From: Engineering manager
Subject: Kick-off, crop-spraying multicopter

Rice growers and spraying contractors still treat small flooded fields with knapsack sprayers. It is slow, and the person walks through the spray. They need an unmanned multicopter that one person can bring in a van, fill at the field's edge and fly. We plan 200 a year.

Work
- Carries 10 litres (10 kg) of liquid.
- Sprays 30 litres per hectare at 4 m/s over a 3 m swath, and 60 with other tips, at 3.5 bar.
- Leaves no more than 0.1 litre in the tank.
- Flies 0.17 h on one charge while it empties a full tank.
- Full thrust is at least 1.6 times the take-off weight.
- Draws no more than 3.5 kW in hover with a full tank.
- Weighs 15 kg dry, batteries included.

Power
- Customers own the packs and chargers: two lithium packs in series, 44.4 V together. Each is 22.2 V, 16 Ah, 195 x 77 x 65 mm and about 2 kg, and gives 240 A at most. Packs are changed at every landing.

Handling
- Stows in a van bay 800 mm wide, 1,200 mm long and 600 mm high. One person stows it and makes it ready without tools.
- Fills from a can, from above, with the packs in place.
- Arms, drives and pumps can be changed in a village workshop.

Loads
- A level landing on rough ground, full, at twice the take-off weight.
- A person leaning with 60 N on the outer end of whatever carries the spray outlets.

Environment
- Pesticide mist, rain, mud and dust, and a rinse with clean water after each day.

Processes and suppliers are open.

# The design

**What the numbers ask for**

At 15 kg dry and 10 kg of liquid I have 25 kg to lift, or 245 N. A 3 m swath at 4 m/s covers 0.072 hectares a minute, so 30 litres per hectare means 2.2 L/min and 60 means 4.3 L/min. The van bay is 800 mm wide, and no rotor set that lifts 25 kg efficiently fits that when spread. Something must fold.

Four rotors or six? Six with the same disc area as four of 712 mm would each be 581 mm across (712 x √(4/6)), and could survive one dead motor. They also bring two more drives, arms and folds, and six arms to nest in the bay. I take four, though a dead motor then means a crash; whether the buyer will have that is still to be asked. The flight controller must at least fence it in over the field, below 5 m and 4 m/s, with people 30 m outside the fence. The model doesn't have these settings yet. With an empty tank, three live rotors can throw it sideways at 360 N / 17 kg = 21 m/s², for the 0.5 s in which the controller must stop them. By then it has gone 5 m and does 14.5 m/s, and it falls for 1.0 s more: about 20 m in all.

With the rotors 700 mm from the middle, neighbours stand 990 mm apart and leave 278 mm between blade tips. Each hovers at 61 N. I choose a direct-drive outrunner of 130 rpm per volt with a 28 inch folding propeller, which lifts 120 N at 4,700 rpm. That takes 4.3 N m, which is the motor's peak; its lasting rating is 2.4 N m. At 0.074 N m per ampere the peak is 58 A a rotor and 232 A for four, and pumps and electronics take 3 A more, against the packs' 240 A. It needs 38.6 V at the motor, and I expect 38.9 V under that load from packs at their nominal 44.4 V. Both margins are thin.

**Arms that fold and don't rattle**

Arms that drop straight down don't work: from fold to outer pod wall is 440 mm, and the arm is only 428 mm above the ground. So they fold sideways about vertical pins, 130 degrees, each motor coming to rest beside the next arm's fold. The blades are first laid back along the arms.

The joint must carry 120 N x 0.395 m = 47 N m without play, since play there upsets the flight controller. An over-centre latch is quicker but goes slack as it wears. I use two overlapping half shells, drawn together by a hand-turned sleeve with a 1 in 10 cone on an M42 x 2 thread. It takes 11 turns to open, but wear only moves the sleeve further up its cone. At the thread's core one half shell alone has a section modulus of 1,880 mm³, so it sees 25 MPa, little for 6061-T6, which yields at about 240.

The arms are carbon tube, 35 x 32 mm. At the outer saddle of the root clamp the moment is 120 x 0.572 = 69 N m, and 69,000 / 1,268 mm³ gives 54 MPa. The dowel hole there may triple that locally to 160 MPa, which a good woven tube still carries, as it breaks at about 500. The clamps sit between a base plate and a deck, both 2 mm 6061 sheet with 46 mm between their middles, so the moment becomes about 1.5 kN in the plane of each sheet. The deck has a 114 mm opening, through which the distribution board lifts out.

**Where ten litres go**

A tank inside the body would put liquid beside the electronics. I hang it between the legs, where it rests on four clamps that grip the leg tubes. The packs lie on a tray on top of it and slide in from the front over a low lip, with 50 mm free under the belly. That blocks the tank's roof, so a spout carries the filler 250 mm behind the middle, clear of the body and with open sky above. A sump in the middle feeds the pumps.

The tank is rotationally moulded polyethylene: one hollow piece, with tooling that suits 200 a year. Its threaded inserts won't land exactly. Tray and pump plate therefore have 8 mm holes for M5 screws, 1.5 mm of play each way, and 15 mm washers that still overlap the hole by 2 mm at the end of that play.

The legs are 20 x 18 mm carbon tube, splayed 20 degrees, on aluminium tube skids with foam sleeves.

**Spray**

Nozzles under the motors would need no boom, but their hoses would cross the arm folds and the outer ones would stand only 990 mm apart. A boom puts them about 1,900 mm apart. It folds backward on each side and locks with a pull pin, spread or folded.

Under 60 N at its end, the boom tube sees 60 x 0.636 = 38 N m where it leaves its socket, or 141 MPa in carbon. The tongue at the pivot is 9.5 mm thick with a 6.2 mm hole, and 42 N m gives about 225 MPa. That is why knuckle, fork plates and rail are 7075-T6. The rail then bends the two legs with 22 N m each, 82 MPa.

Two bought diaphragm pumps of 2.5 L/min each feed one boom half apiece. At 3.5 bar one delivers 15 W of hydraulic power from a motor that gives 55 W (0.15 N m at 3,500 rpm). Four 015 tips pass 2.5 L/min, and 03 tips the full 5. A shut-off valve stands ahead of the strainer, so the bowl can be cleaned under a full tank.

**How it is made**

At 200 a year sheet metal is laser-cut, which needs no tools. Root clamps, leg sockets and fold halves start as extrusions, so less is left to machine. Canopy and belly are vacuum-formed ASA, which asks for draft and rounded blends. Only the skid joints, at 1,600 halves a year, earn an injection mould. Motors, controllers, pumps, valves, tubes and avionics are bought.

**Wiring**

Each arm carries two 12 AWG leads and a signal lead in a 10 mm sleeve, centred by a rubber bung at the fold. Loose turns in the outer tube pay out 65 mm as the arm folds. The leads that leave the electronics bay through its floor pass sealing grommets, each in a hole of its own size. A blown fuse in the rotors' common supply would drop the aircraft. But a dead short drops it too, and can start a fire, so a fuse stands in the link between the packs. It is rated 300 A, and the packs' 240 A are four fifths of that. Packs and leads have about 24 milliohms ((44.4 - 38.9) V / 232 A), so full packs at 50.4 V drive 2.1 kA into a short; the fuse breaks 3 kA. The only hard isolation is a battery plug. Hands reach it between the front rotors, so the lamp on the nose is also a push button. After every landing and every plugging-in the flight controller sends the motor controllers no signal, without which they stand still, until 30 s after the button is pressed. That is time to walk 30 m away.

**Building and mending**

The base plate comes first, with leg sockets and lower clamps. Finished arms are laid in, and the upper clamps and deck close them. Link fuse, belly, board and bridge follow, then the tank with its tray and pumps. The legs slide up through the tank clamps into their sockets; booms, skids, hoses and avionics follow, and canopy, antenna, propellers and packs go on last. To change an arm, one pulls out the antenna's mast, takes off the canopy and lifts the deck; its bolts run into captive threads, so belly and legs stay on. To change a pump, one first takes the pump plate off the tank, because the pumps' screws enter from above.

**Check against the brief**

The model that follows doesn't have the larger drives, the bowl guard, the smaller tips and the higher relief setting that I ask for below. All must be in before release.

- Dry mass, 15 kg: missed. My sum of the pieces is 16.8 kg, and cables and hoses add about 0.5 kg. Take-off is then 27.3 kg, and I use that below. I see no cheap way to shed 2.3 kg: will the buyer accept it, and what larger drives and a bowl guard add?
- Payload, 10 kg: met for lift. The tank's volume is to be tested on the first moulding; I estimate 11 litres to the spout's roof.
- Thrust: met on fresh packs, 480 N / 268 N = 1.8. To be tested on part-used ones, where I expect about 1.7.
- Hover power, 3.5 kW: missed. Each rotor now lifts 67 N at 3,500 rpm and takes 2.4 N m, 880 W at the shaft. Four take 3.5 kW, and motor and controller losses bring that to about 4.0 kW. The motors also sit at their lasting rating, with nothing in hand until the tank starts to empty. It needs propellers above 32 inches (28 x 4.0 / 3.5) and motors of more lasting torque; their mass and folded width have to be worked out.
- Flight of 0.17 h: to be tested. If power falls from 4.0 to 2.0 kW as the tank empties, it takes about 0.5 kWh of the packs' 0.71.
- Spray rates: missed at 3.5 bar. There 015 tips pass 2.5 L/min against 2.2, or 35 litres per hectare, and 03 tips 5 against 4.3, or 69. Slowed to the right rates, the pumps give only about 2.6 bar. It needs 0125 and 025 tips, which pass 2.1 and 4.2 L/min. The pumps' relief valves open at 3.5 bar and must be set higher by the hoses' loss, which has to be worked out; then both rates are to be tested.
- Swath: to be tested. The outer nozzles stand about 100 mm further out to the side than the rotor discs reach, where tip vortices can carry fine drops away. Propellers of 32 inches leave only about 50 mm of that (100 - 4 x 25.4 / 2).
- Remainder, 0.1 litre: to be tested; I estimate 0.06 at 10 degrees nose down.
- Van bay: to be checked with the larger propellers. With those of 28 inches it folds to about 720 mm wide over the blades, 1,050 mm long to the boom ends and 531 mm high at the antenna.
- Stowing without tools: met; sleeves and pins work by hand. Whether one person can lift it in is to be tried: it is 13.3 kg with the packs out (17.3 - 4.0), plus what larger drives and guard add.
- Filling from above with packs in: met. The packs change from the front, once their straps are open.
- Workshop repair: met for arms, drives and pumps, with hand tools. A motor comes off with four screws, once its pod's cover is down and its plug pulled.
- 60 N on the boom: to be tested. Tube, tongue and legs hold by the stresses above, at most 225 MPa where 7075-T6 and woven carbon both stand about 500, but I have not worked out the fork plates' bending or the rail's grip on the thin leg tubes.
- Landing at twice the weight: missed on rough ground, for want of a guard under the strainer bowl; the legs are to be tested. Each leg takes 134 N at a 125 mm lever below its socket, 62 MPa. A tail-first landing loads the rear legs far more. The strainer bowl hangs only 32 mm above the ground, so a clod can hit it and spill pesticide. A guard must take that blow into the legs, since the pump plate's 2 mm sheet would bend, and must open by hand to let the bowl off. Its section, its hold on the legs and its catch have to be worked out, and it has only those 32 mm for itself and its bending.
- Mist, mud and rinsing: to be tested.

design.py (build123d, millimetres) builds the pieces and their assembly, and ends with product, the parts list, where each made piece names the folder of its shop programs. Its other words: bodies: what moves as one, the first standing still; joins: how the copies of a body hold; joints: a tree, each at 0 in the pose drawn; stops: copies that meet at the end of a range; cables: drawn only; order: each copy with the way it comes from, and how far; show: about six seconds of the product at work; carries: the load of its use; yearly: how many are made in a year; spec: the ratings, loads, sizes and flows of such a product; drives: what moves each axis; tools: tool points with their payload; balances: it walks, flies, swims or balances. Part 1 of 4:

FILE: design.py
"""Crop-spraying quadcopter, 10 litres: folding arms and blades, two pumps, and a folding boom with four nozzles."""

import functools
import math
from collections import namedtuple

from build123d import *


# Arms. The nose points to -y; arms 1 to 4 are front left, front right, rear right and rear left.
REACH = 700
ARM_Z = 428
ARM_ANGLES = (225, 315, 45, 135)
ARM_D = 35
ARM_WALL = 1.5
ARM_START = 72
BOND = 0.1  # play in a bonded socket

# Centre frame
PLATE_T = 2
CLAMP_H = 22
CLAMP_W = 54
CLAMP_T = 11
CLAMP_GAP = 0.5
CLAMP_BOLT = 22  # from the tube's axis
CLAMP_R = (128 - 2 * CLAMP_BOLT, 128)  # its two saddles; the bolts stand in a square, two of them over each leg socket
CLAMP_SPAN, CLAMP_WEB = CLAMP_R[1] - CLAMP_R[0], 2
PLATE_Z = ARM_Z - CLAMP_H - PLATE_T
PLATE_TOP = PLATE_Z + PLATE_T
DECK_Z = ARM_Z + CLAMP_H
DECK_TOP = DECK_Z + PLATE_T
DECK_HALF = 116
DECK_CORNER = 40
DECK_OPENING = 114  # the distribution board lifts out through it
BRIDGE, BRIDGE_SCREW = (60, 140), (12, 64)  # the flight controller's plate over the opening
BRIDGE_WINDOW, BRIDGE_WINDOW_Y = (40, 24, 6), 42
SPACER_D = 8
SPACER_AT = (106, 20)

# Shells: rows of (height, half width, reach to the front, reach to the rear)
BODY_W, BODY_L = 154, 205
FULLNESS = 2.6
CANOPY_WALL, CANOPY_RIM, BELLY_WALL = 1.5, 1.1, 1.5  # as formed from 2 mm sheet
GASKET_T, GASKET_FREE = 2, 3  # soft foam, squeezed a third down to its stops
GASKET_W = 12
CANOPY_Z = PLATE_TOP + GASKET_T
CANOPY_W, CANOPY_L, CANOPY_H = 143, 194, 90
CANOPY_CROWN = 70  # ahead of the middle
CANOPY_FULLNESS = (2.5, 2.8, 2.1)  # side, front, rear
CANOPY_DRAFT = 0.035
TUNNEL_R = 21
TUNNEL_FOOT = 24
TUNNEL_RUN = (120, 230)  # on the tool, before the trim
TUNNEL_BLEND, FLANGE_BLEND = 8, 3
SEAL_R, SEAL_T, SEAL_SQUEEZE = 181, 5, 1.4
SEAL_SKEW = 20  # it stands on the gasket, which crosses the arm at a slant
RIM_SCREWS = [(BODY_W - 5.5, 0), (5.5 - BODY_W, 0)] + [(x, y) for x in (-45, 45) for y in (-196, 196)]
LAMP_D = 22
LAMP_AT = (0, -191.9, 24)
LAMP_LEAN = 10
BELLY_DEPTH = 20
BELLY_ROWS = [(-6, 155, 206, 206), (-1, 154.3, 205.3, 205.3), (4, 153.5, 204.5, 204.5), (10, 152, 203, 203), (15, 149.5, 200.5, 200.5), (19, 145, 196, 196), (BELLY_DEPTH + BELLY_WALL, 138, 189, 189)]
BELLY_Z = PLATE_Z - BELLY_DEPTH - BELLY_WALL
BELLY_POSTS = [(x, y) for x in (-110, 110) for y in (-48, 48)]
INLETS = [(-68, -146), (-16, -146)]  # battery sockets
INLET_CUT, INLET_SCREW, INLET_PITCH = (14.5, 28), 21.5, 13  # QS8 panel socket
INLET_POSTS = [(x, y + s * INLET_SCREW) for x, y in INLETS for s in (-1, 1)]  # they take the plugs' force past the belly
FUSE, FUSE_RISE, FUSE_SCREW = (70, 18, 22), 20, 5.5
FUSE_AT = ((INLETS[0][0] + INLETS[1][0]) / 2, INLETS[0][1] - INLET_PITCH / 2)  # over both poles of the series link
FUSE_SCREWS = [(FUSE_AT[0], FUSE_AT[1] + s * FUSE_SCREW) for s in (-1, 1)]
GROMMETS = [(-50, 145), (50, 145)]
GROMMET_D, INLET_GROMMET_D = 20, 26
MAIN_LEAD = 8.5  # 6 AWG
# Holes of the sealing grommets, each the size of its lead: (x, y, diameter)
LEAD_WAYS = [(-2.5, -2, 3.5), (2.5, -2, 2), (0, 2.5, 2.5)]  # pump supply, pump signal, and meter or antenna
INLET_WAYS = [(0, way * INLET_PITCH / 2, MAIN_LEAD) for way in (1, -1)]
NUT_HOLE = {3: 4.2, 4: 5.4}  # self-clinching nuts

# Arm fold: x runs outward from the hinge pin
FOLD_R = 305
FOLD_PIN = 29.5
FOLD_BAND = 44
FOLD_SOCKET = 40
FOLD_BORE = 31
FOLD_THREAD, FOLD_PITCH = 42, 2
FOLD_GUIDE = 21  # the sleeve's bore ahead of its thread, which shuts both half shells in
FOLD_TAPER = 10  # 1 in 10 on the diameter of shells and sleeve: it draws them together and locks itself
FOLD_SEAT = 10
FOLD_RIB = 15
FOLD_PIN_D = 6
HOLE_COAT, THREAD_COAT = 0.01, 0.1  # room for the anodising in the knuckle's pin hole and the sleeve's thread
FOLD_EAR = 7
FOLD_LEAF = 6
FOLD_HEEL = 9
FOLD_RIB_TOP = 42.5  # of the extrusion
FOLD_ANGLE = 130  # each motor then lies beside the next arm's fold, in a square of 700
FOLD_PLAY, TONGUE_PLAY = 0.2, 0.3
BUSH_D, BUSH_L, BUSH_FLANGE = 8, 9.3, (13, 1)  # it presses the leaf on the lower ear
DISC_T, DISC_H, DISC_FITTED = 0.7, 1, 0.8  # disc spring DIN 2093 A 12.5; two nested give 1200 N as fitted
FOLD_CLEAR = FOLD_BAND / 2 + 0.8  # underside of the ears
FOLD_TONGUE = 32
ROOT_END, ROOT_BAND, ROOT_FLOOR, ROOT_PIN = -45, -16, -3, -30
KNUCKLE_FLOOR, KNUCKLE_THREAD, KNUCKLE_END = 36, 64, 84
SPOT_D, SPOT_Z = 9, 19.3
SLEEVE_D, SLEEVE_L = 48, 34
SLEEVE_X = FOLD_SEAT + 2  # it seats on the cone, short of the shoulder
SLEEVE_TRAVEL = 22
KEY_D = 4  # pins that clock the tubes; their holes at the fold have no play
KNUCKLE_PIN = SLEEVE_X + SLEEVE_L + SLEEVE_TRAVEL + 2.2  # its head stops the opened sleeve
HARNESS_D, BUNG_L = 10, 10  # an arm's three leads in a braided sleeve, and the bung that holds it at the fold

# Motor pod: the origin lies on the rotor axis and the arm's, x outward
POD_D = 90
POD_TOP, POD_BOTTOM = 24, -21
POD_FLAT = -37
POD_WALL, POD_ROOF = 1.5, 3
POD_BULKHEAD = -32
POD_SEAT = -34
POD_WAY = 28
POD_SCREW, POD_BOSS = 27.5, 10
SNOUT_D, SNOUT_END = 41, -65
LUG_W, LUG_BOTTOM = 16, -30
SLIT = 3
POD_PINCH = [(-59, -25.3), (-49, -25.3)]
POD_PIN = -52
POD_LEADS = (27, 18)  # the phase plug passes through
COVER_T = 1.5
ESC = (36, 56, 20)
ESC_X, ESC_SCREW = 2, 20
PHASE_D, PHASE_L, PHASE_NOSE = 16, 16, 7  # three-pole plug
PHASE_AT = (-9, 14, ESC[2] + PHASE_D / 2)  # on the controller

# Motor, 8017 outrunner, and propeller, 28 x 8 inch
MOTOR_D, MOTOR_H = 88, 34
MOTOR_SPIGOT, MOTOR_PCD = 28, 40
MOTOR_BEARINGS = (1, 21)  # two 6901
STATOR_D, STATOR_Z = 80, (9, 26)
HUB_SCREW, HUB_PILOT = 8, 10
HUB_W = 28
HUB_FLOOR, HUB_PLATE = 6.5, 3
HUB_BLOCK = 27.6
BLADE_PIVOT = 28
BLADE_ROOT = 8
PIVOT_BOLT = 6  # of blades and booms
BLADE_WASHER, BOOM_WASHER, WASHER_T = 24, 34, 1
BLADE_BUSH, BLADE_SEAT = 10, 1.5  # the blade turns on a steel bush, which its bolt clamps between yoke and plate
BLADE_SPRING, BLADE_FITTED = (20, 10.2, 0.5, 1.15), 0.8  # disc spring DIN 2093 C 20; 230 N as fitted, which holds a blade with 0.7 N m
HUB_JAW = BLADE_ROOT + 2 * WASHER_T + BLADE_FITTED
SUNK_HEAD = 13.44  # ISO 10642 M6
# Blade sections: (distance from the pivot, chord, thickness, pitch angle, leading edge)
BLADE_ROWS = [(10, 24, 6, 0, 12), (30, 27, 7, 3, 13), (56, 45, 6.5, 14, 18), (92, 62, 6, 17, 22), (150, 58, 5, 13, 21), (220, 46, 3.6, 9, 17), (285, 32, 2.4, 7, 12), (315, 22, 1.8, 6, 7), (328, 11, 1.2, 6, 1)]

# Landing gear
LEG_X = 121
LEG_Y = (CLAMP_R[1] - CLAMP_BOLT) * math.sqrt(0.5)  # under two clamp bolts
SPLAY = 20
SIN, COS, TAN = (f(math.radians(SPLAY)) for f in (math.sin, math.cos, math.tan))
TUBE_D = 20
TUBE_WALL = 1  # of legs and skids
COLLAR_D = 27
SOCKET_FLOOR, SOCKET_END, SOCKET_RIB = 21, 49, 26
SOCKET_SLIT, SOCKET_PINCH = 26, (-18, -41)
FOOT_REACH, FOOT_ROOT, FOOT_TIP = 80, 14, 7.5  # the socket's foot lies under both saddles of the root clamp
SOCKET_SCREWS = [(r + t) * math.sqrt(0.5) - LEG_X for r, t in zip(CLAMP_R, (-CLAMP_BOLT, CLAMP_BOLT))] + [5]
FOAM_D, FOAM_BORE, FOAM_L = 30, 19.4, 175
SKID_Z = FOAM_D / 2
LEG_RUN = (PLATE_Z - SKID_Z) / COS
LEG_L = round(LEG_RUN - SOCKET_FLOOR - TUBE_D / 2 - 0.8)
SKID_X = LEG_X + LEG_RUN * SIN
SKID_FLAT, SKID_BEND, SKID_R, SKID_TIP = 145, 15, 100, 112
SKID_REAR = 284
FOAM_START = LEG_Y + 31
TEE_HALF, TEE_H, TEE_WEB, TEE_GAP = 28, 44, 4, 0.4
TEE_SCREW, TEE_PEG, TEE_BOSS = 20, 30, 13
TEE_DRAFT = 3  # cavity and core shut on each other at the three open ends

# Tank: rows of (height, half width, half length, corner cut)
TANK_ROWS = [(113, 86, 152, 14), (179, 120, 187, 24), (221, 171, 190, 72), (260, 150, 178, 62)]
TANK_BOTTOM, TANK_TOP = TANK_ROWS[0][0], TANK_ROWS[-1][0]
TANK_WALL = 3
TANK_EDGE, TANK_CREASE = 10, 6
TANK_LEDGE = 205
# The spout behind the tank carries the filler clear of the body; its rows reach to the rear only
SPOUT_ROWS = [(188, 40, 180, 10), (221, 53, 303, 30), (246, 49, 299, 28)]
SPOUT_START, SPOUT_TOP = 150, SPOUT_ROWS[-1][0]
SUMP_ROWS = [(92, 20, 18), (120, 44, 111)]  # the floor falls to the outlet from all sides
SUMP_Z = SUMP_ROWS[0][0]
NECK_Y, NECK_D, NECK_H, NECK_PITCH = 250, 70, 26, 4
NECK_HOLE = 50
OUTLET_D = 16
INSERT_D, INSERT_L = 6, 8
RAIL_T = 11.5  # with both fork plates it is 0.5 under the detent pin's grip
TANK_CLAMP_Z = TANK_LEDGE - RAIL_T / 2
TANK_CLAMP_X = LEG_X + (PLATE_Z - TANK_CLAMP_Z) * TAN
TANK_CLAMP_REACH = 58
EYE_L = 33
EYE_PINCH, EYE_LUG = 20, 25
TANK_CLAMP_SLIT = 46
STAND = 5  # spacers on the tank
FLOAT_HOLE = 8  # in tray and pump plate: each screw stands up to 1.5 off its place, as the moulded tank shrinks
FLOAT_WASHER, FLOAT_BORE, FLOAT_WASHER_T = 15, 5.3, 2  # DIN 7349 M5; washer and spacer cover that hole from both sides
TRAY_SCREWS = [(x, y) for x in (-88, 88) for y in (-105, 50)]
TRAY_Z = TANK_TOP + STAND
PACK = (77, 195, 65)
PACK_Y = -27
TRAY_T, TRAY_LIP, TRAY_STOP, TRAY_PLAY = 1.5, 11, 20, 0.5  # a lip ahead of the packs and a stop behind them
GRIP = (2 * PACK[0] - 2, PACK[1] - 2, 1)  # a rubber mat under the packs
BUFFER_H = TRAY_LIP - 2 * TRAY_T  # the same rubber lines lip and stop
TRAY_FLOOR = PACK[1] + 2 * (TRAY_PLAY + GRIP[2] - TRAY_T)  # between its bends
PACK_Z = TRAY_Z + TRAY_T + GRIP[2]
STRAP_Y, STRAP_W, STRAP_T = (-68, 14), 25, 1.5

# Pumps and plumbing
PUMP_PLATE_T = 2
PUMP_Z = TANK_BOTTOM - STAND - PUMP_PLATE_T
PUMP_PLATE_SCREWS = [(-52, -40), (52, -40), (-20, 122), (20, 122)]
PUMP_X, PUMP_Y = 87, -40
PUMP_AXIS = 28
PUMP_SCREWS = [(x, y) for x in (-14, 14) for y in (-14, 14)]
PUMP_HEAD, PUMP_PORT = -36, 44
TEE_PORT, PUSH_IN = 24, 10
METER_AT, METER_PORT, METER_SCREWS = (50, 58), 36, [(0, -12), (0, 12)]
STRAINER_AT, STRAINER_PORT, STRAINER_SCREWS = (50, 140), 33, [(-10, 0), (10, 0)]
STRAINER_H = 38
VALVE_AT, VALVE_PORT, VALVE_SCREWS = (-50, 135), 30, [(0, -9), (0, 9)]
VALVE_H, VALVE_BALL, VALVE_STEM, VALVE_LEVER = 40, 18, 10, 10

# Boom: distances run outward from its pivot
BOOM_Z = 141
BOOM_RISE = 3.6
RAIL_X = LEG_X + (PLATE_Z - BOOM_Z) * TAN
BOOM_PIVOT = 40
RAIL_BOLT = 11
FORK_T = 4
FORK_LOCK = 22
FORK_STOP_D = 5
FORK_STOPS = [(-FORK_LOCK, (TUBE_D + FORK_STOP_D) / 2), ((TUBE_D + FORK_STOP_D) / 2, -FORK_LOCK)]
BOOM_TAIL, BOOM_NECK, BOOM_FLOOR, BOOM_MOUTH = -29, 24, 28, 62
BOOM_SOCKET = 25
BOOM_WALL = 1
COUPLER_AT, COUPLER_L, COUPLER_WEB = 314, 100, 4
BOOM_END = 698
NOZZLES = (195, 688)
HOSE_TIE = 300  # beyond the inner nozzle
NOZZLE_CLAMP_T, NOZZLE_SEAT, NOZZLE_DROP = 14, 19, 58
NOZZLE_SPIGOT, NOZZLE_KEY = 8, 4  # a screw through the spigot keeps ports and fan along the boom

# Antenna, on the rear right arm
MAST_R = 200
MAST_D, MAST_FOOT, MAST_L = 6, 22, 66
MAST_CLAMP_T, MAST_BOSS = 12, 36
ANTENNA_D, ANTENNA_H = 50, 15

# Distribution board and avionics
BOARD_HALF, BOARD_CORNER, BOARD_T = 52, 39, 2
BOARD_Z = PLATE_TOP + 6
BOARD_TOP = BOARD_Z + BOARD_T
BOARD_SCREWS = [(45, 0), (-45, 0), (0, 46), (0, -46)]
BOARD_PADS = [(-15, 0), (15, 0)]  # plus and minus
TERMINAL_W, TERMINAL_H = 13, 10  # M6 press-fit terminal
TERMINAL_PINS, TERMINAL_PITCH, TERMINAL_PIN = 5, 2.54, 1.5  # a square of pins and their plated holes
TERMINAL_TIGHT = 0.08  # by which the corners of a square pin bite into the plating
LUG_PALM, LUG_REACH, LUG_BARREL, LUG_WASHER = 2, 26, 10.5, 1.6
BOARD_TAPS = [(-7, 33), (7, 33), (-7, 20)]  # left pump, right pump, power module
XT60_R, XT60_PITCH, XT30_PITCH = 34, 7.2, 5
PAD = (34, 46, 2)
CONTROLLER = (46, 72, 17)
MODULE = (40, 52, 13)
AERIAL_D, AERIAL_H, AERIAL_REACH, AERIAL_Y = 8, 28, 14, 14  # upright stubs on the sides of receiver and data radio
SMA_D, SMA_FLATS, SMA_NUT = 6.35, 8, (2, 8)  # SMA connector, 1/4-36 UNS
POWER_MODULE_AT, RECEIVER_AT, RADIO_AT = (-84, 0), (-6, -92), (84, 0)
# The flight controller's ports: (x, y, direction in degrees)
PORTS = {"arm 1": (-23, -26, 180), "arm 2": (23, -26, 0), "arm 3": (23, 26, 0), "arm 4": (-23, 26, 180), "power": (-23, 0, 180), "radio": (23, 0, 0),
         "receiver": (-12, -36, 270), "lamp": (14, -36, 270), "left pump": (-15, 36, 90), "meter": (-5, 36, 90), "right pump": (5, 36, 90), "antenna": (15, 36, 90)}
PORT_Z = 8

# Fasteners. Machine screws without a locknut or spring washer carry a thread-locking patch
PITCH = {3: 0.5, 4: 0.7, 5: 0.8, 6: 1, 8: 1.25}
CLEAR = {3: 3.4, 4: 4.5, 5: 5.5, 6: 6.4}
CAP_HEAD = {3: (5.5, 3, 2.5), 4: (7, 4, 3), 5: (8.5, 5, 4)}
BUTTON_HEAD = {3: (5.7, 1.65, 2), 4: (7.6, 2.2, 2.5), 5: (9.5, 2.75, 3), 6: (10.5, 3.3, 4)}
LOCKNUT = {3: (5.5, 2.4, 4), 4: (7, 3.2, 5), 5: (8, 3.2, 5), 6: (10, 5.2, 7)}  # ISO 10511; M5 is the lower DIN 985, which the fold pin passes right through

X, Y, Z = (1, 0, 0), (0, 1, 0), (0, 0, 1)
BACK, FRONT, DOWN = (-1, 0, 0), (0, -1, 0), (0, 0, -1)
ON = (Align.CENTER, Align.CENTER, Align.MIN)
CUT, KEEP = Mode.SUBTRACT, Mode.INTERSECT

# A hole: kind is "drill", "ream", "tap" (blind, with its deeper core hole) or "tap through".
Bore = namedtuple("Bore", "at along d depth kind", defaults=["drill"])


def corners(x, y):
    return [(-x, -y), (x, -y), (x, y), (-x, y)]


def turned(x, y, angle):
    v = Vector(x, y).rotate(Axis.Z, angle)
    return v.X, v.Y


def through(points, d, top, depth=None, kind="drill"):
    return [Bore((x, y, top), DOWN, d, depth or top, kind) for x, y in points]


def pinch(x, y, z, d, along=Y):
    """The holes of a pinch screw across a slit lug: clear in the first jaw, tapped in the second."""
    at, way = Vector(x, y, z), Vector(along)
    return [Bore(tuple(at - way * LUG_W / 2), along, CLEAR[d], LUG_W / 2), Bore(tuple(at + way * SLIT / 2), along, d, (LUG_W - SLIT) / 2, "tap through")]


def key_holes(x):
    """Through both walls of a fold half's socket."""
    return [Bore((x, 0, way * SPOT_Z), (0, 0, -way), KEY_D, 3) for way in (1, -1)]


CLAMP_BOLTS = [turned(r, t, a) for a in ARM_ANGLES for r in CLAMP_R for t in (-CLAMP_BOLT, CLAMP_BOLT)]
LEG_BOLTS = [p for p in CLAMP_BOLTS if abs(abs(p[1]) - LEG_Y) < 1]
FREE_BOLTS = [p for p in CLAMP_BOLTS if p not in LEG_BOLTS]
MOTOR_SCREWS = [turned(MOTOR_PCD / 2, 0, a) for a in ARM_ANGLES]
LAMP_WAY = (0, math.cos(math.radians(LAMP_LEAN)), -math.sin(math.radians(LAMP_LEAN)))
LEG_WAY = (SIN, 0, -COS)

CLAMP_HOLES = [Bore((x, CLAMP_H, z), FRONT, CLEAR[4], CLAMP_H - CLAMP_GAP) for x, z in corners(CLAMP_BOLT, CLAMP_SPAN / 2)] + [Bore((0, CLAMP_H, CLAMP_SPAN / 2), FRONT, KEY_D, 5)]
PLATE_HOLES = (through(LEG_BOLTS + corners(*SPACER_AT) + corners(LEG_X + SOCKET_SCREWS[-1], LEG_Y), CLEAR[4], PLATE_T) + through(FREE_BOLTS, NUT_HOLE[4], PLATE_T)
               + through(BELLY_POSTS + INLET_POSTS + FUSE_SCREWS, CLEAR[3], PLATE_T) + through(RIM_SCREWS + BOARD_SCREWS, NUT_HOLE[3], PLATE_T)
               + through(GROMMETS, GROMMET_D, PLATE_T) + through(INLETS, INLET_GROMMET_D, PLATE_T))
DECK_HOLES = through(CLAMP_BOLTS + corners(*SPACER_AT), CLEAR[4], PLATE_T) + through(corners(*BRIDGE_SCREW), NUT_HOLE[3], PLATE_T)
CANOPY_HOLES = through(RIM_SCREWS, CLEAR[3], CANOPY_WALL) + [Bore(tuple(Vector(LAMP_AT) - Vector(LAMP_WAY) * 4), LAMP_WAY, LAMP_D, 10)]
BELLY_HOLES = through(BELLY_POSTS + [(-x, y) for x, y in INLET_POSTS], CLEAR[3], BELLY_DEPTH + BELLY_WALL, BELLY_WALL)
INNER_ARM_L = FOLD_R + ROOT_FLOOR - ARM_START
INNER_ARM_HOLES = [Bore((CLAMP_R[1] - ARM_START, 0, -ARM_D / 2), Z, KEY_D + 0.1, 3), Bore((FOLD_R + ROOT_PIN - ARM_START, 0, ARM_D / 2), DOWN, KEY_D, ARM_D)]
OUTER_ARM_L = REACH + POD_SEAT - FOLD_R - KNUCKLE_FLOOR
ROOT_HOLES = [*key_holes(ROOT_PIN), Bore((0, FOLD_PIN, FOLD_RIB), DOWN, FOLD_PIN_D, 2 * FOLD_RIB, "ream"),
              Bore((0, FOLD_PIN, FOLD_RIB), DOWN, BUSH_D, FOLD_RIB - FOLD_LEAF, "ream")]
KNUCKLE_HOLES = [*key_holes(KNUCKLE_PIN), Bore((0, FOLD_PIN, FOLD_LEAF), DOWN, FOLD_PIN_D + HOLE_COAT, 2 * FOLD_LEAF, "ream")]
POD_HOLES = ([Bore((x, y, POD_BOTTOM), Z, 3, 8, "tap") for x, y in corners(POD_SCREW, POD_SCREW)] + through(MOTOR_SCREWS, CLEAR[4], POD_TOP, POD_ROOF)
             + through([(POD_PIN, 0)], 3, SNOUT_D / 2, 4, "tap through") + [h for x, z in POD_PINCH for h in pinch(x, 0, z, 4)])
BLADE_PIVOTS = [(-BLADE_PIVOT, 0), (BLADE_PIVOT, 0)]
YOKE_HOLES = through(BLADE_PIVOTS, CLEAR[PIVOT_BOLT], HUB_FLOOR) + through(corners(HUB_SCREW, HUB_SCREW), CLEAR[3], HUB_FLOOR + HUB_JAW) + through([(0, 0)], HUB_PILOT, HUB_FLOOR + HUB_JAW, kind="ream")
SOCKET_HOLES = ([Bore((s * COS, 0, -s * SIN), (-SIN, 0, -COS), 4, *deep) for s, deep in zip(SOCKET_SCREWS, ((9, "tap through"), (14, "tap"), (12, "tap")))]
                + pinch(SOCKET_PINCH[0], 0, SOCKET_PINCH[1], 4))
LEG_HOLES = [Bore((TUBE_D / 2, 0, SOCKET_FLOOR + TEE_PEG - LEG_RUN), BACK, 4.2, TUBE_D)]
TANK_CLAMP_HOLES = through([(-TANK_CLAMP_REACH, 0)], CLEAR[5], RAIL_T / 2, RAIL_T) + pinch(-EYE_PINCH, 0, 0, 4)
RAIL_HOLES = through([(0, -RAIL_BOLT), (0, RAIL_BOLT)], CLEAR[4], RAIL_T / 2, RAIL_T) + pinch(-EYE_PINCH, -LEG_Y, 0, 4) + pinch(-EYE_PINCH, LEG_Y, 0, 4, FRONT)
FORK_LOCKS = [(-FORK_LOCK, 0), (0, -FORK_LOCK)]  # the pin locks the boom spread and folded
FORK_HOLES = [(x, y, PIVOT_BOLT + 0.2) for x, y in [(0, 0), *FORK_LOCKS]] + [(-BOOM_PIVOT, y, CLEAR[4]) for y in (-RAIL_BOLT, RAIL_BOLT)]
TONGUE = Rot(0, BOOM_RISE, 0)
BOOM_KNUCKLE_HOLES = [Bore(tuple((TONGUE * Pos(x, 0, RAIL_T / 2 - 1)).position), tuple((TONGUE * Pos(DOWN)).position), PIVOT_BOLT + 0.2, RAIL_T - 2) for x in (0, -FORK_LOCK)]
NOZZLE_PINCH = TUBE_D / 2 + 8
NOZZLE_CLAMP_HOLES = [Bore((0, -NOZZLE_SEAT, 0), Y, NOZZLE_SPIGOT, NOZZLE_SEAT - 5)] + pinch(0, NOZZLE_PINCH, 0, 3, X) + pinch(0, NOZZLE_KEY - NOZZLE_SEAT, 0, 3, X)
MAST_PINCH = -ARM_D / 2 - 7
MAST_CLAMP_HOLES = [Bore((0, MAST_BOSS, 0), FRONT, MAST_D + 0.1, MAST_BOSS - MAST_FOOT), Bore((LUG_W / 2, MAST_BOSS - 6, 0), BACK, 3, LUG_W / 2, "tap through")] + pinch(0, MAST_PINCH, 0, 3, X)
PUMP_PLATE_FIXINGS = ([(s * PUMP_X + x, PUMP_Y + y) for s in (-1, 1) for x, y in PUMP_SCREWS]
                      + [(at[0] + x, at[1] + y) for at, screws in ((METER_AT, METER_SCREWS), (STRAINER_AT, STRAINER_SCREWS), (VALVE_AT, VALVE_SCREWS)) for x, y in screws])
TANK_HOLES = [Bore((0, NECK_Y, SPOUT_TOP), DOWN, NECK_HOLE, TANK_WALL + 1), Bore((0, 0, SUMP_Z), Z, OUTLET_D, TANK_WALL + 1)]
TANK_INSERTS = ([((x, y, TANK_TOP), DOWN) for x, y in TRAY_SCREWS] + [((x, y, TANK_BOTTOM), Z) for x, y in PUMP_PLATE_SCREWS]
                + [((x, y, TANK_LEDGE), Z) for x, y in corners(TANK_CLAMP_X - TANK_CLAMP_REACH, LEG_Y)])


# Features that many pieces share

def rod(at, along, d, length, mode=Mode.ADD):
    with Locations(Plane(at, z_dir=along)):
        Cylinder(d / 2, length, align=ON, mode=mode)


def block(xs, ys, zs, mode=Mode.ADD):
    with Locations((sum(xs) / 2, sum(ys) / 2, sum(zs) / 2)):
        Box(abs(xs[1] - xs[0]), abs(ys[1] - ys[0]), abs(zs[1] - zs[0]), mode=mode)


def lead_in(at, along, d, size=0.5):
    with Locations(Plane(at, z_dir=along)):
        Cone(d / 2 + size, d / 2, size, align=ON, mode=CUT)


def drill(holes):
    for h in holes:
        rod(h.at, h.along, h.d, h.depth, CUT)
        if h.kind == "tap":
            rod(h.at, h.along, h.d - PITCH[h.d], h.depth + 3 * PITCH[h.d], CUT)


def half_section(points, axis=Axis.Z):
    """The face to revolve: points are (place along the axis, diameter)."""
    return Face(Wire.make_polygon([(d / 2, 0, s) if axis == Axis.Z else (s, d / 2, 0) if axis == Axis.X else (d / 2, s, 0) for s, d in points]))


def blend(sketch, radius, where):
    """Rounds those corners of a sketch whose place passes the test."""
    fillet([v for v in sketch.vertices() if where(v.X, v.Y)], radius)


def tube(d, wall, length, along=X):
    with BuildPart() as part:
        rod((0, 0, 0), along, d, length)
        rod((0, 0, 0), along, d - 2 * wall, length, CUT)
    return part.part


# Shells

def oval(w, front, rear, z=0):
    """The body's outline at one height: a full oval."""
    full = lambda v: math.copysign(abs(v) ** (2 / FULLNESS), v)
    turns = [math.radians(a) for q in range(0, 360, 90) for a in (q, q + 6, q + 17, q + 31, q + 45, q + 59, q + 73, q + 84)]
    points = [(w * full(round(math.sin(t), 9)), (rear - front) / 2 + (rear + front) / 2 * full(round(math.cos(t), 9)), z) for t in turns]
    return Face(Wire([Edge.make_spline(points, periodic=True)]))


def canopy_rows():
    """The canopy's sections, which close in on its crown."""
    heights = [math.sin(math.radians(a)) for a in (*range(0, 81, 10), 88)]
    left = lambda h, p: (1 - h ** p) ** (1 / p) * (1 - CANOPY_DRAFT * h)
    side, front, rear = CANOPY_FULLNESS
    return tuple((CANOPY_H * h, CANOPY_W * left(h, side), (CANOPY_L - CANOPY_CROWN) * left(h, front) + CANOPY_CROWN, (CANOPY_L + CANOPY_CROWN) * left(h, rear) - CANOPY_CROWN) for h in heights)


@functools.cache
def dome(rows, inset=0):
    """The solid through the rows, or the room that lies a wall inside it."""
    sections = []
    for k, (z, w, front, rear) in enumerate(rows):
        below, above = rows[max(k - 1, 0)], rows[min(k + 1, len(rows) - 1)]
        lean = math.pi / 2 if k == len(rows) - 1 else math.atan2(below[1] - above[1], above[0] - below[0])
        side = inset * math.cos(lean)
        sections.append(oval(w - side, front - side, rear - side, z - inset * math.sin(lean) * (k > 0)))
    return Solid.make_loft([s.outer_wire() for s in sections])


def arch(side=0, crown=0):
    """The section of the tunnel in which an arm leaves the canopy, standing on z = 0."""
    rise, r, foot = ARM_Z - CANOPY_Z, TUNNEL_R + side, TUNNEL_FOOT + side
    with BuildSketch() as section:
        with BuildLine():
            Polyline((-r * 0.99, rise + r * 0.14), (-foot, 0), (foot, 0), (r * 0.99, rise + r * 0.14))
            ThreePointArc((r * 0.99, rise + r * 0.14), (0, rise + TUNNEL_R + crown), (-r * 0.99, rise + r * 0.14))
        make_face()
    return section.sketch


def canopy_form(outside):
    """One side of the formed sheet: the dome and four tunnels, blended into each other and into the flange. The inner side is the tool."""
    inset, side, crown, flange = (0, CANOPY_WALL + 0.1, CANOPY_RIM + 0.2, CANOPY_RIM) if outside else (CANOPY_WALL, 0, 0, 0)
    body, section = dome(canopy_rows(), inset), arch(side, crown).face()
    with BuildPart() as form:
        add(body)
        for a in ARM_ANGLES:
            extrude(Rot(0, 0, a) * Plane.YZ.offset(TUNNEL_RUN[0]).location * section, TUNNEL_RUN[1] - TUNNEL_RUN[0], dir=Vector(X).rotate(Axis.Z, a))
        fillet([e for e in form.edges().filter_by(GeomType.BSPLINE) if 1 < e.center().Z < 60 and abs(e.center().X) > 40], TUNNEL_BLEND - side)
        block((-230, 230), (-270, 270), (-10, flange))
        feet = [e for e in form.edges() if e.bounding_box().size.Z < 0.01 and abs(e.center().Z - flange) < 0.01 and e.center().length < TUNNEL_RUN[1] - 1]
        fillet(feet, FLANGE_BLEND)
    return form.part


@functools.cache
def make_canopy():
    outside, inside = canopy_form(True), canopy_form(False)
    with BuildPart() as canopy:
        add(outside)
        add(inside, mode=CUT)
        extrude(oval(BODY_W, BODY_L, BODY_L, -5), 120, dir=Z, mode=KEEP)  # trim line
        drill(CANOPY_HOLES)
    return canopy.part


def belly_windows():
    with BuildSketch() as windows:
        with Locations(*corners(LEG_X + 12, LEG_Y)):
            SlotOverall(70, COLLAR_D + 4)  # open to the rim, so that the belly drops past the legs
        with Locations(*((-x, y) for x, y in INLETS)):
            RectangleRounded(*INLET_CUT, 2.5)
        with Locations(*GROMMETS):
            Circle(GROMMET_D / 2 + 0.1)
    return windows.sketch


@functools.cache
def make_belly():
    """Drawn as it is formed, floor upward."""
    outside, inside, windows = dome(tuple(BELLY_ROWS)), dome(tuple(BELLY_ROWS), BELLY_WALL), belly_windows()
    with BuildPart() as belly:
        add(outside)
        add(inside, mode=CUT)
        split(bisect_by=Plane.XY.offset(0.2))  # the rim stands just clear of the base plate
        extrude(windows, 30, dir=Z, mode=CUT)
        drill(BELLY_HOLES)
    return belly.part


def make_gasket():
    with BuildPart() as gasket:  # drawn unsqueezed
        for inset, mode in ((0.5, Mode.ADD), (GASKET_W, CUT)):
            extrude(oval(BODY_W - inset, BODY_L - inset, BODY_L - inset), GASKET_FREE, dir=Z, mode=mode)
        drill(through(RIM_SCREWS, 6, GASKET_FREE))
    return gasket.part


def make_arm_seal():
    wider = 1 / math.cos(math.radians(SEAL_SKEW))
    section = arch(TUNNEL_R * (wider - 1) + SEAL_SQUEEZE, SEAL_SQUEEZE)
    with BuildPart() as seal:  # drawn unsqueezed
        extrude(section, SEAL_T, dir=Z)
        with BuildSketch(), Locations((0, ARM_Z - CANOPY_Z)):
            Ellipse(ARM_D / 2 * wider, ARM_D / 2 - 0.3)
        extrude(amount=SEAL_T, mode=CUT)
    return seal.part


# Centre frame

def make_base_plate():
    with BuildPart() as plate:
        extrude(oval(BODY_W, BODY_L, BODY_L), PLATE_T, dir=Z)
        drill(PLATE_HOLES)
    return plate.part


def make_deck():
    with BuildPart() as deck:
        with BuildSketch() as outline:
            Rectangle(2 * DECK_HALF, 2 * DECK_HALF)
            chamfer(outline.vertices(), DECK_CORNER)
            fillet(outline.vertices(), 8)
            Circle(DECK_OPENING / 2, mode=CUT)
        extrude(amount=PLATE_T)
        drill(DECK_HOLES)
    return deck.part


def make_bridge():
    with BuildPart() as bridge:
        with BuildSketch():
            RectangleRounded(*BRIDGE, 10)
            with Locations((0, -BRIDGE_WINDOW_Y), (0, BRIDGE_WINDOW_Y)):
                RectangleRounded(*BRIDGE_WINDOW, mode=CUT)
        extrude(amount=PLATE_T)
        drill(through(corners(*BRIDGE_SCREW), CLEAR[3], PLATE_T))
    return bridge.part


def clamp_profile():
    """The extruded section of a root clamp."""
    with BuildSketch() as profile:
        with Locations((0, CLAMP_GAP)):
            RectangleRounded(CLAMP_W, CLAMP_H - CLAMP_GAP, 0.5, align=(Align.CENTER, Align.MIN))
        Circle(ARM_D / 2, mode=CUT)
    return profile.sketch


def make_root_clamp():
    """Half of a split clamp: two saddles, and two webs that lead the arm's moment into the plate. The tube runs along z."""
    profile = clamp_profile()
    with BuildPart() as clamp:
        extrude(profile, (CLAMP_SPAN + CLAMP_T) / 2, both=True)
        with BuildSketch(Plane.XZ):
            RectangleRounded(CLAMP_W - 2 * CLAMP_WEB, CLAMP_SPAN - CLAMP_T, 5.5)
        extrude(amount=CLAMP_H, both=True, mode=CUT)
        drill(CLAMP_HOLES)
    return clamp.part


SPACER_OUTLINE = [(0, SPACER_D - 1), (0.5, SPACER_D), (2 * CLAMP_H - 0.5, SPACER_D), (2 * CLAMP_H, SPACER_D - 1)]
SPACER_HOLES = [Bore((0, 0, 0), Z, 4, 10, "tap"), Bore((0, 0, 2 * CLAMP_H), DOWN, 4, 10, "tap")]


def make_plate_spacer():
    with BuildPart() as spacer:
        revolve(half_section([(0, 0), *SPACER_OUTLINE, (2 * CLAMP_H, 0)]), Axis.Z)
        drill(SPACER_HOLES)
    return spacer.part


# Arms

def make_inner_arm():
    with BuildPart() as arm:
        rod((0, 0, 0), X, ARM_D, INNER_ARM_L)
        rod((0, 0, 0), X, ARM_D - 2 * ARM_WALL, INNER_ARM_L, CUT)
        drill(INNER_ARM_HOLES)
    return arm.part


def make_outer_arm():
    with BuildPart() as arm:
        rod((0, 0, 0), X, ARM_D, OUTER_ARM_L)
        rod((0, 0, 0), X, ARM_D - 2 * ARM_WALL, OUTER_ARM_L, CUT)
        rod((KNUCKLE_PIN - KNUCKLE_FLOOR, 0, ARM_D / 2), DOWN, KEY_D, ARM_D, CUT)
        rod((OUTER_ARM_L - POD_SEAT + POD_PIN, 0, ARM_D / 2), DOWN, 3.1, 3, CUT)
    return arm.part


def fold_profile():
    """The extruded section from which both fold halves are cut: a ring with a rib for the ears."""
    with BuildSketch() as profile:
        Circle(FOLD_BAND / 2)
        Rectangle(FOLD_RIB_TOP, 2 * FOLD_RIB, align=(Align.MIN, Align.CENTER))
        blend(profile, 2, lambda x, y: 10 < x < FOLD_BAND / 2)
        Circle(FOLD_BORE / 2 - 1.5, mode=CUT)
    return profile.sketch


# Turned outlines as (x, diameter), each from its free end toward the band
SOCKET_BORE = ARM_D + BOND
ROOT_SOCKET = [(ROOT_END, FOLD_SOCKET - 2), (ROOT_END + 3, FOLD_SOCKET), (ROOT_BAND, FOLD_SOCKET)]
FOLD_CONE = [(FOLD_SEAT + FOLD_TAPER * (FOLD_BAND - FOLD_THREAD), FOLD_THREAD), (FOLD_SEAT, FOLD_BAND)]
ROOT_NOSE = [(FOLD_TONGUE, FOLD_THREAD - 2), *FOLD_CONE]
ROOT_BORE = [(ROOT_END, SOCKET_BORE + 1), (ROOT_END + 0.5, SOCKET_BORE), (ROOT_FLOOR, SOCKET_BORE), (ROOT_FLOOR, FOLD_BORE), (FOLD_TONGUE, FOLD_BORE)]
KNUCKLE_START = FOLD_BAND / 2 - FOLD_PIN
KNUCKLE_SOCKET = [(KNUCKLE_END, FOLD_SOCKET - 2.6), (KNUCKLE_END - 3, FOLD_SOCKET - 0.6), (KNUCKLE_THREAD + 1.3, FOLD_SOCKET - 0.6), (KNUCKLE_THREAD, FOLD_THREAD), *FOLD_CONE]
KNUCKLE_BORE = [(KNUCKLE_END, SOCKET_BORE + 1), (KNUCKLE_END - 0.5, SOCKET_BORE), (KNUCKLE_FLOOR, SOCKET_BORE), (KNUCKLE_FLOOR, FOLD_BORE), (KNUCKLE_START, FOLD_BORE)]


def spot_faces(x):
    for way in (1, -1):
        block((x - SPOT_D / 2, x + SPOT_D / 2), (-10, 10), (way * SPOT_Z, way * 25), CUT)


@functools.cache
def make_fold_root():
    """The inner half: a socket, two ears, and a half shell on the side away from the pin."""
    profile, big = fold_profile(), 100
    with BuildPart() as root:
        extrude(Plane.YZ.offset(ROOT_END) * profile, FOLD_TONGUE - ROOT_END, dir=X)
        revolve(half_section([*ROOT_SOCKET, (ROOT_BAND, big), (FOLD_SEAT, big), *ROOT_NOSE[::-1], *ROOT_BORE[::-1]], Axis.X), Axis.X, mode=KEEP)
        block((0, big), (0, FOLD_CLEAR), (-big, big), CUT)  # the knuckle's half
        block((-big, big), (FOLD_BAND / 2, big), (-FOLD_LEAF, FOLD_LEAF + FOLD_PLAY), CUT)  # between the ears
        with BuildSketch():
            with Locations((0, FOLD_BAND / 2)):
                Rectangle(big, big, align=(Align.CENTER, Align.MIN))
            with Locations((0, FOLD_PIN)):
                Circle(FOLD_EAR, mode=CUT)
            Polygon((ROOT_BAND, 0), (0, 0), (0, FOLD_PIN + FOLD_EAR), (-FOLD_EAR, FOLD_PIN + FOLD_EAR), (ROOT_BAND, FOLD_PIN - 2), align=None, mode=CUT)
        extrude(amount=big, both=True, mode=CUT)  # outline of the ears
        spot_faces(ROOT_PIN)
        drill(ROOT_HOLES)
    return root.part


@functools.cache
def make_fold_knuckle():
    """The outer half: one ear with a heel that stops the fold, a half shell, and a socket that is threaded outside."""
    profile, big, stop = fold_profile(), 100, FOLD_PIN - FOLD_BAND / 2
    heel = [Vector(0, FOLD_PIN) + Vector(turned(x, y, 270 - FOLD_ANGLE)) for x, y in ((3, -FOLD_HEEL), (stop, -FOLD_HEEL), (stop, -3), (FOLD_EAR, 0), (0, 0))]
    with BuildPart() as knuckle:
        extrude(Plane.YZ.offset(KNUCKLE_START) * profile, KNUCKLE_END - KNUCKLE_START, dir=X)
        revolve(half_section([*KNUCKLE_SOCKET, (FOLD_SEAT, big), (KNUCKLE_START, big), *KNUCKLE_BORE[::-1]], Axis.X), Axis.X, mode=KEEP)
        block((-big, FOLD_TONGUE + TONGUE_PLAY), (-big, 0), (-big, big), CUT)  # the root's half
        block((-big, 0), (-big, FOLD_CLEAR), (-big, big), CUT)
        for way in (1, -1):
            block((-big, big), (FOLD_BAND / 2, big), (way * FOLD_LEAF, way * big), CUT)  # room for the root's ears
        with BuildSketch():
            with Locations((0, FOLD_BAND / 2)):
                Rectangle(big, big, align=(Align.CENTER, Align.MIN))
            with Locations((0, FOLD_PIN)):
                Circle(FOLD_EAR, mode=CUT)
            Polygon((0, 0), (FOLD_SEAT, 0), (FOLD_SEAT, FOLD_PIN), *heel, align=None, mode=CUT)
        extrude(amount=big, both=True, mode=CUT)  # outline of the ear
        lead_in((0, 0, 0), X, FOLD_BORE, 1)  # the harness slides over this edge
        spot_faces(KNUCKLE_PIN)
        drill(KNUCKLE_HOLES)
    return knuckle.part


BUSH_OUTLINE = [(0, BUSH_D - 0.6), (0.3, BUSH_D - 0.03), (BUSH_L, BUSH_D - 0.03), (BUSH_L, BUSH_FLANGE[0]), (BUSH_L + BUSH_FLANGE[1], BUSH_FLANGE[0])]


def make_fold_bush():
    with BuildPart() as bush:
        revolve(half_section([(0, FOLD_PIN_D), *BUSH_OUTLINE, (BUSH_OUTLINE[-1][0], FOLD_PIN_D)]), Axis.Z)
    return bush.part


SLEEVE_OUTLINE = [(SLEEVE_L, SLEEVE_D - 2.4), (SLEEVE_L - 8, SLEEVE_D), (1, SLEEVE_D), (0, SLEEVE_D - 1)]
SLEEVE_MOUTH, SLEEVE_BORE = FOLD_BAND - (SLEEVE_X - FOLD_SEAT) / FOLD_TAPER, FOLD_THREAD + 0.1
SLEEVE_GUIDE = [(0, SLEEVE_MOUTH + 0.6), (0.5, SLEEVE_MOUTH - 0.5 / FOLD_TAPER), ((SLEEVE_MOUTH - SLEEVE_BORE) * FOLD_TAPER, SLEEVE_BORE), (FOLD_GUIDE, SLEEVE_BORE)]


def make_lock_sleeve():
    with BuildPart() as sleeve:  # threaded behind its cone, knurled outside
        revolve(half_section([*SLEEVE_OUTLINE, *SLEEVE_GUIDE, (FOLD_GUIDE, FOLD_THREAD), (SLEEVE_L, FOLD_THREAD)]), Axis.Z)
    return sleeve.part


def pod_outline(flat=POD_FLAT):
    with BuildSketch() as outline:
        Circle(POD_D / 2)
        with Locations((flat, 0)):
            Rectangle(20, POD_D, align=(Align.MAX, Align.CENTER), mode=CUT)
    return outline.sketch


def pod_room():
    """The controller's room: round, less the bulkhead and four screw bosses."""
    with BuildSketch() as room:
        Circle(POD_D / 2 - POD_WALL)
        with Locations((POD_BULKHEAD, 0)):
            Rectangle(40, POD_D, align=(Align.MAX, Align.CENTER), mode=CUT)
        with Locations(*corners(POD_SCREW, POD_SCREW)):
            Circle(POD_BOSS / 2, mode=CUT)
        blend(room, 6.5, lambda x, y: abs(y) > 5)
    return room.sketch


@functools.cache
def make_motor_pod():
    outline, room = pod_outline(), pod_room()
    with BuildPart() as pod:
        extrude(Pos(0, 0, POD_BOTTOM) * outline, POD_TOP - POD_BOTTOM, dir=Z)
        with BuildSketch(Plane.YZ.offset(SNOUT_END)) as snout:
            Circle(SNOUT_D / 2)
            Rectangle(LUG_W, -LUG_BOTTOM, align=(Align.CENTER, Align.MAX))
            blend(snout, 3.2, lambda x, y: LUG_BOTTOM + 1 < y < -10)
        extrude(amount=POD_FLAT - SNOUT_END)
        extrude(Pos(0, 0, POD_BOTTOM) * room, POD_TOP - POD_ROOF - POD_BOTTOM, dir=Z, mode=CUT)
        rod((SNOUT_END, 0, 0), X, ARM_D, POD_SEAT - SNOUT_END, CUT)
        lead_in((SNOUT_END, 0, 0), X, ARM_D)
        rod((POD_SEAT, 0, 0), X, POD_WAY, POD_BULKHEAD - POD_SEAT + 1, CUT)
        with BuildSketch(Plane.XY.offset(LUG_BOTTOM)):
            SlotCenterPoint((SNOUT_END, 0), (POD_FLAT - 3, 0), SLIT)
        extrude(amount=-LUG_BOTTOM - ARM_D / 2 + 1, mode=CUT)
        rod((0, 0, POD_TOP), DOWN, MOTOR_SPIGOT, POD_ROOF, CUT)
        lead_in((0, 0, POD_TOP), DOWN, MOTOR_SPIGOT)
        rod((POD_LEADS[0], 0, POD_TOP), DOWN, POD_LEADS[1], POD_ROOF, CUT)
        drill(POD_HOLES)
    return pod.part


def make_pod_cover():
    outline = pod_outline(POD_FLAT + 0.5)
    with BuildPart() as cover:
        extrude(outline, COVER_T, dir=Z)
        drill(through(corners(POD_SCREW, POD_SCREW) + [(ESC_X, -ESC_SCREW), (ESC_X, ESC_SCREW)], CLEAR[3], COVER_T))
        drill(through([(34, 0)], 3, COVER_T))  # drain
    return cover.part


def make_hub_yoke():
    with BuildPart() as yoke:
        with BuildSketch():
            SlotCenterToCenter(2 * BLADE_PIVOT, HUB_W)
        extrude(amount=HUB_FLOOR)
        Box(HUB_BLOCK, HUB_W, HUB_FLOOR + HUB_JAW, align=ON)  # stops the blades
        drill(YOKE_HOLES)
        lead_in((0, 0, 0), Z, HUB_PILOT)
        drill(through(BLADE_PIVOTS, BLADE_BUSH, HUB_FLOOR, BLADE_SEAT))
        for x, y in BLADE_PIVOTS:
            lead_in((x, y, 0), Z, CLEAR[PIVOT_BOLT], (SUNK_HEAD - CLEAR[PIVOT_BOLT]) / 2)  # the bolt's head lies flush over the motor
    return yoke.part


def make_hub_plate():
    with BuildPart() as plate:
        with BuildSketch():
            SlotCenterToCenter(2 * BLADE_PIVOT, HUB_W)
        extrude(amount=HUB_PLATE)
        drill(through(BLADE_PIVOTS, PIVOT_BOLT + 0.2, HUB_PLATE) + through(corners(HUB_SCREW, HUB_SCREW), CLEAR[3], HUB_PLATE))
    return plate.part


BLADE_BUSH_L = BLADE_SEAT + HUB_JAW
BLADE_BUSH_OUTLINE = [(0, BLADE_BUSH - 0.6), (0.3, BLADE_BUSH - 0.03), (BLADE_BUSH_L, BLADE_BUSH - 0.03)]


def make_blade_bush():
    with BuildPart() as bush:
        revolve(half_section([(0, PIVOT_BOLT + 0.2), *BLADE_BUSH_OUTLINE, (BLADE_BUSH_L, PIVOT_BOLT + 0.2)]), Axis.Z)
    return bush.part


def make_thrust_washer(d, shaft):
    with BuildPart() as washer:
        with BuildSketch():
            Circle(d / 2)
            Circle(shaft / 2 + 0.15, mode=CUT)
        extrude(amount=WASHER_T)
    return washer.part


# Landing gear

def socket_profile():
    """The extruded section of a leg socket."""
    with BuildSketch() as plan:
        Circle(COLLAR_D / 2)
        Rectangle(FOOT_REACH, LUG_W, align=(Align.MAX, Align.CENTER))
        blend(plan, 6.5, lambda x, y: -15 < x < -5)
        blend(plan, 2, lambda x, y: x < 1 - FOOT_REACH)
    return plan.sketch


def under_foot():
    """What is cut from the rib, seen from the side: it leaves the foot and the pinch lug."""
    with BuildSketch() as side:
        tip, root = (-FOOT_REACH - 1, FOOT_REACH * TAN - FOOT_TIP), (-SOCKET_RIB, SOCKET_RIB * TAN - FOOT_ROOT)
        Polygon(tip, (tip[0], -SOCKET_END - 1), (root[0], -SOCKET_END - 1), root, align=None)
        blend(side, 6.5, lambda x, y: x > -SOCKET_RIB - 1 and y > -SOCKET_END)
    return side.sketch


def make_leg_socket():
    """The leg runs along z; the slanted top and its foot lie under the base plate."""
    profile, relief = socket_profile(), under_foot()
    with BuildPart() as socket:
        extrude(Pos(0, 0, -SOCKET_END) * profile, SOCKET_END + FOOT_REACH, dir=Z)
        split(bisect_by=Plane((0, 0, 0), z_dir=(SIN, 0, COS)), keep=Keep.BOTTOM)
        extrude(Plane.XZ * relief, LUG_W, both=True, mode=CUT)
        rod((0, 0, -SOCKET_END), Z, TUBE_D, SOCKET_END - SOCKET_FLOOR, CUT)
        lead_in((0, 0, -SOCKET_END), Z, TUBE_D)
        with BuildSketch(Plane.YZ.offset(-SOCKET_RIB)):
            SlotCenterPoint((0, -SOCKET_END), (0, -SOCKET_SLIT), SLIT)
        extrude(amount=SOCKET_RIB - TUBE_D / 2 + 1, mode=CUT)
        drill(SOCKET_HOLES)
    return socket.part

def make_leg():
    with BuildPart() as leg:
        rod((0, 0, 0), DOWN, TUBE_D, LEG_L)
        rod((0, 0, 0), DOWN, TUBE_D - 2 * TUBE_WALL, LEG_L, CUT)
        drill(LEG_HOLES)
    return leg.part


def leg_eye(y, slit):
    """Bores a slanted seat for a leg through a flat bar, and slits it so far inward."""
    rod(Vector(0, y, 0) - Vector(LEG_WAY) * 20, LEG_WAY, TUBE_D, 40, CUT)
    block((0, -slit), (y - SLIT / 2, y + SLIT / 2), (-RAIL_T, RAIL_T), CUT)
    rod((-slit, y, -RAIL_T), Z, SLIT, 2 * RAIL_T, CUT)


def make_tank_clamp():
    with BuildPart() as clamp:
        with BuildSketch(Plane.XY.offset(-RAIL_T / 2)) as plan:
            SlotOverall(EYE_L, COLLAR_D)
            with Locations((-TANK_CLAMP_REACH / 2, 0)):
                SlotCenterToCenter(TANK_CLAMP_REACH, LUG_W)
            blend(plan, 6, lambda x, y: -16 < x < -10 and abs(y) < 9)
        extrude(amount=RAIL_T)
        leg_eye(0, TANK_CLAMP_SLIT)
        drill(TANK_CLAMP_HOLES)
    return clamp.part


def make_boom_rail():
    with BuildPart() as rail:
        with BuildSketch(Plane.XY.offset(-RAIL_T / 2)) as plan:
            Rectangle(12, 2 * LEG_Y)
            with Locations((0, -LEG_Y), (0, LEG_Y)):
                SlotOverall(EYE_L, COLLAR_D)
                Rectangle(EYE_LUG, LUG_W, align=(Align.MAX, Align.CENTER))
            blend(plan, 6, lambda x, y: abs(abs(x) - 6) < 0.01 and abs(y) < LEG_Y)
            blend(plan, 3.2, lambda x, y: -16 < x < -10 and abs(abs(abs(y) - LEG_Y) - LUG_W / 2) < 0.01)
        extrude(amount=RAIL_T)
        leg_eye(-LEG_Y, EYE_LUG)
        leg_eye(LEG_Y, EYE_LUG)
        drill(RAIL_HOLES)
    return rail.part


def tee_limits():
    """The drafted outline of a tee half."""
    with BuildPart() as limits:
        with BuildSketch(Plane.XY.offset(TEE_GAP)):
            Polygon((-TEE_HALF, -15), (TEE_HALF, -15), (TEE_HALF, TEE_SCREW + 5), (15, TEE_H), (-15, TEE_H), (-TEE_HALF, TEE_SCREW + 5), align=None)
        extrude(amount=16, taper=TEE_DRAFT)
    return limits.part


def tee_grooves():
    with BuildPart() as grooves:
        rod((-40, 0, 0), X, TUBE_D, 80)
        rod((0, 0, 0), Y, TUBE_D, 60)
        rod((0, TEE_PEG, TUBE_D / 2 - 2.5), Z, 4, 3, CUT)  # peg that enters the leg
    return grooves.part


def make_tee_half():
    """The skid runs along x and the leg along y. Two halves face each other, each with a boss for the other's screw."""
    limits, grooves = tee_limits(), tee_grooves()
    with BuildPart() as tee:
        rod((-40, 0, 0), X, COLLAR_D, 80)
        rod((0, 0, 0), Y, COLLAR_D - 1, 60)
        fillet(tee.edges(Select.NEW), 1.5)
        block((-40, 40), (0, 60), (-TEE_WEB, TEE_WEB))
        fillet([e for e in tee.edges(Select.NEW) if e.center().Z > 0 and abs(e.center().X) < 39 and e.center().Y < 59], 1)
        with Locations((TEE_SCREW, TEE_SCREW, TEE_WEB)):
            Cone(4.9, 4.6, TEE_BOSS - TEE_WEB, align=ON)
        fillet(tee.edges().filter_by(GeomType.CIRCLE).filter_by(lambda e: abs(e.radius - 4.9) < 0.01), 1)
        add(limits, mode=KEEP)
        add(grooves, mode=CUT)
        rod((-TEE_SCREW, TEE_SCREW, 0), Z, CLEAR[4], TEE_WEB, CUT)
        with Locations((TEE_SCREW, TEE_SCREW, 0)):
            Cone(1.55, 1.68, TEE_BOSS, align=ON, mode=CUT)  # pilot for a 4.2 thread-forming screw
    return tee.part


def skid_line(start, short=0):
    """The skid's centre line from y = start to its upturned front tip."""
    a = math.radians(SKID_BEND)
    knee = Vector(0, -SKID_FLAT - SKID_R * math.sin(a), SKID_R * (1 - math.cos(a)))
    tip = knee + Vector(0, -math.cos(a), math.sin(a)) * (SKID_TIP - short)
    return [Edge.make_line((0, start, 0), (0, -SKID_FLAT, 0)), Edge.make_tangent_arc((0, -SKID_FLAT, 0), FRONT, knee), Edge.make_line(knee, tip)]


def skid_sweep(start, d, bore, short=0):
    with BuildPart() as part:
        with BuildSketch(Plane((0, start, 0), z_dir=Y)):
            Circle(d / 2)
            Circle(bore / 2, mode=CUT)
        sweep(path=Wire(skid_line(start, short)))
    return part.part


def make_skid():
    return skid_sweep(SKID_REAR, TUBE_D, TUBE_D - 2 * TUBE_WALL)


def make_front_foam():
    return skid_sweep(-FOAM_START, FOAM_D, FOAM_BORE, 2)


def make_rear_foam():
    return tube(FOAM_D, (FOAM_D - FOAM_BORE) / 2, FOAM_L, Y)


# Tank

def faceted(rings):
    """The solid with flat faces between rings of corners."""
    faces = [Face(Wire.make_polygon(r)) for r in (rings[0], rings[-1])]
    faces += [Face(Wire.make_polygon([a[i - 1], a[i], b[i], b[i - 1]])) for a, b in zip(rings, rings[1:]) for i in range(len(a))]
    return Solid(Shell(faces)).fix()
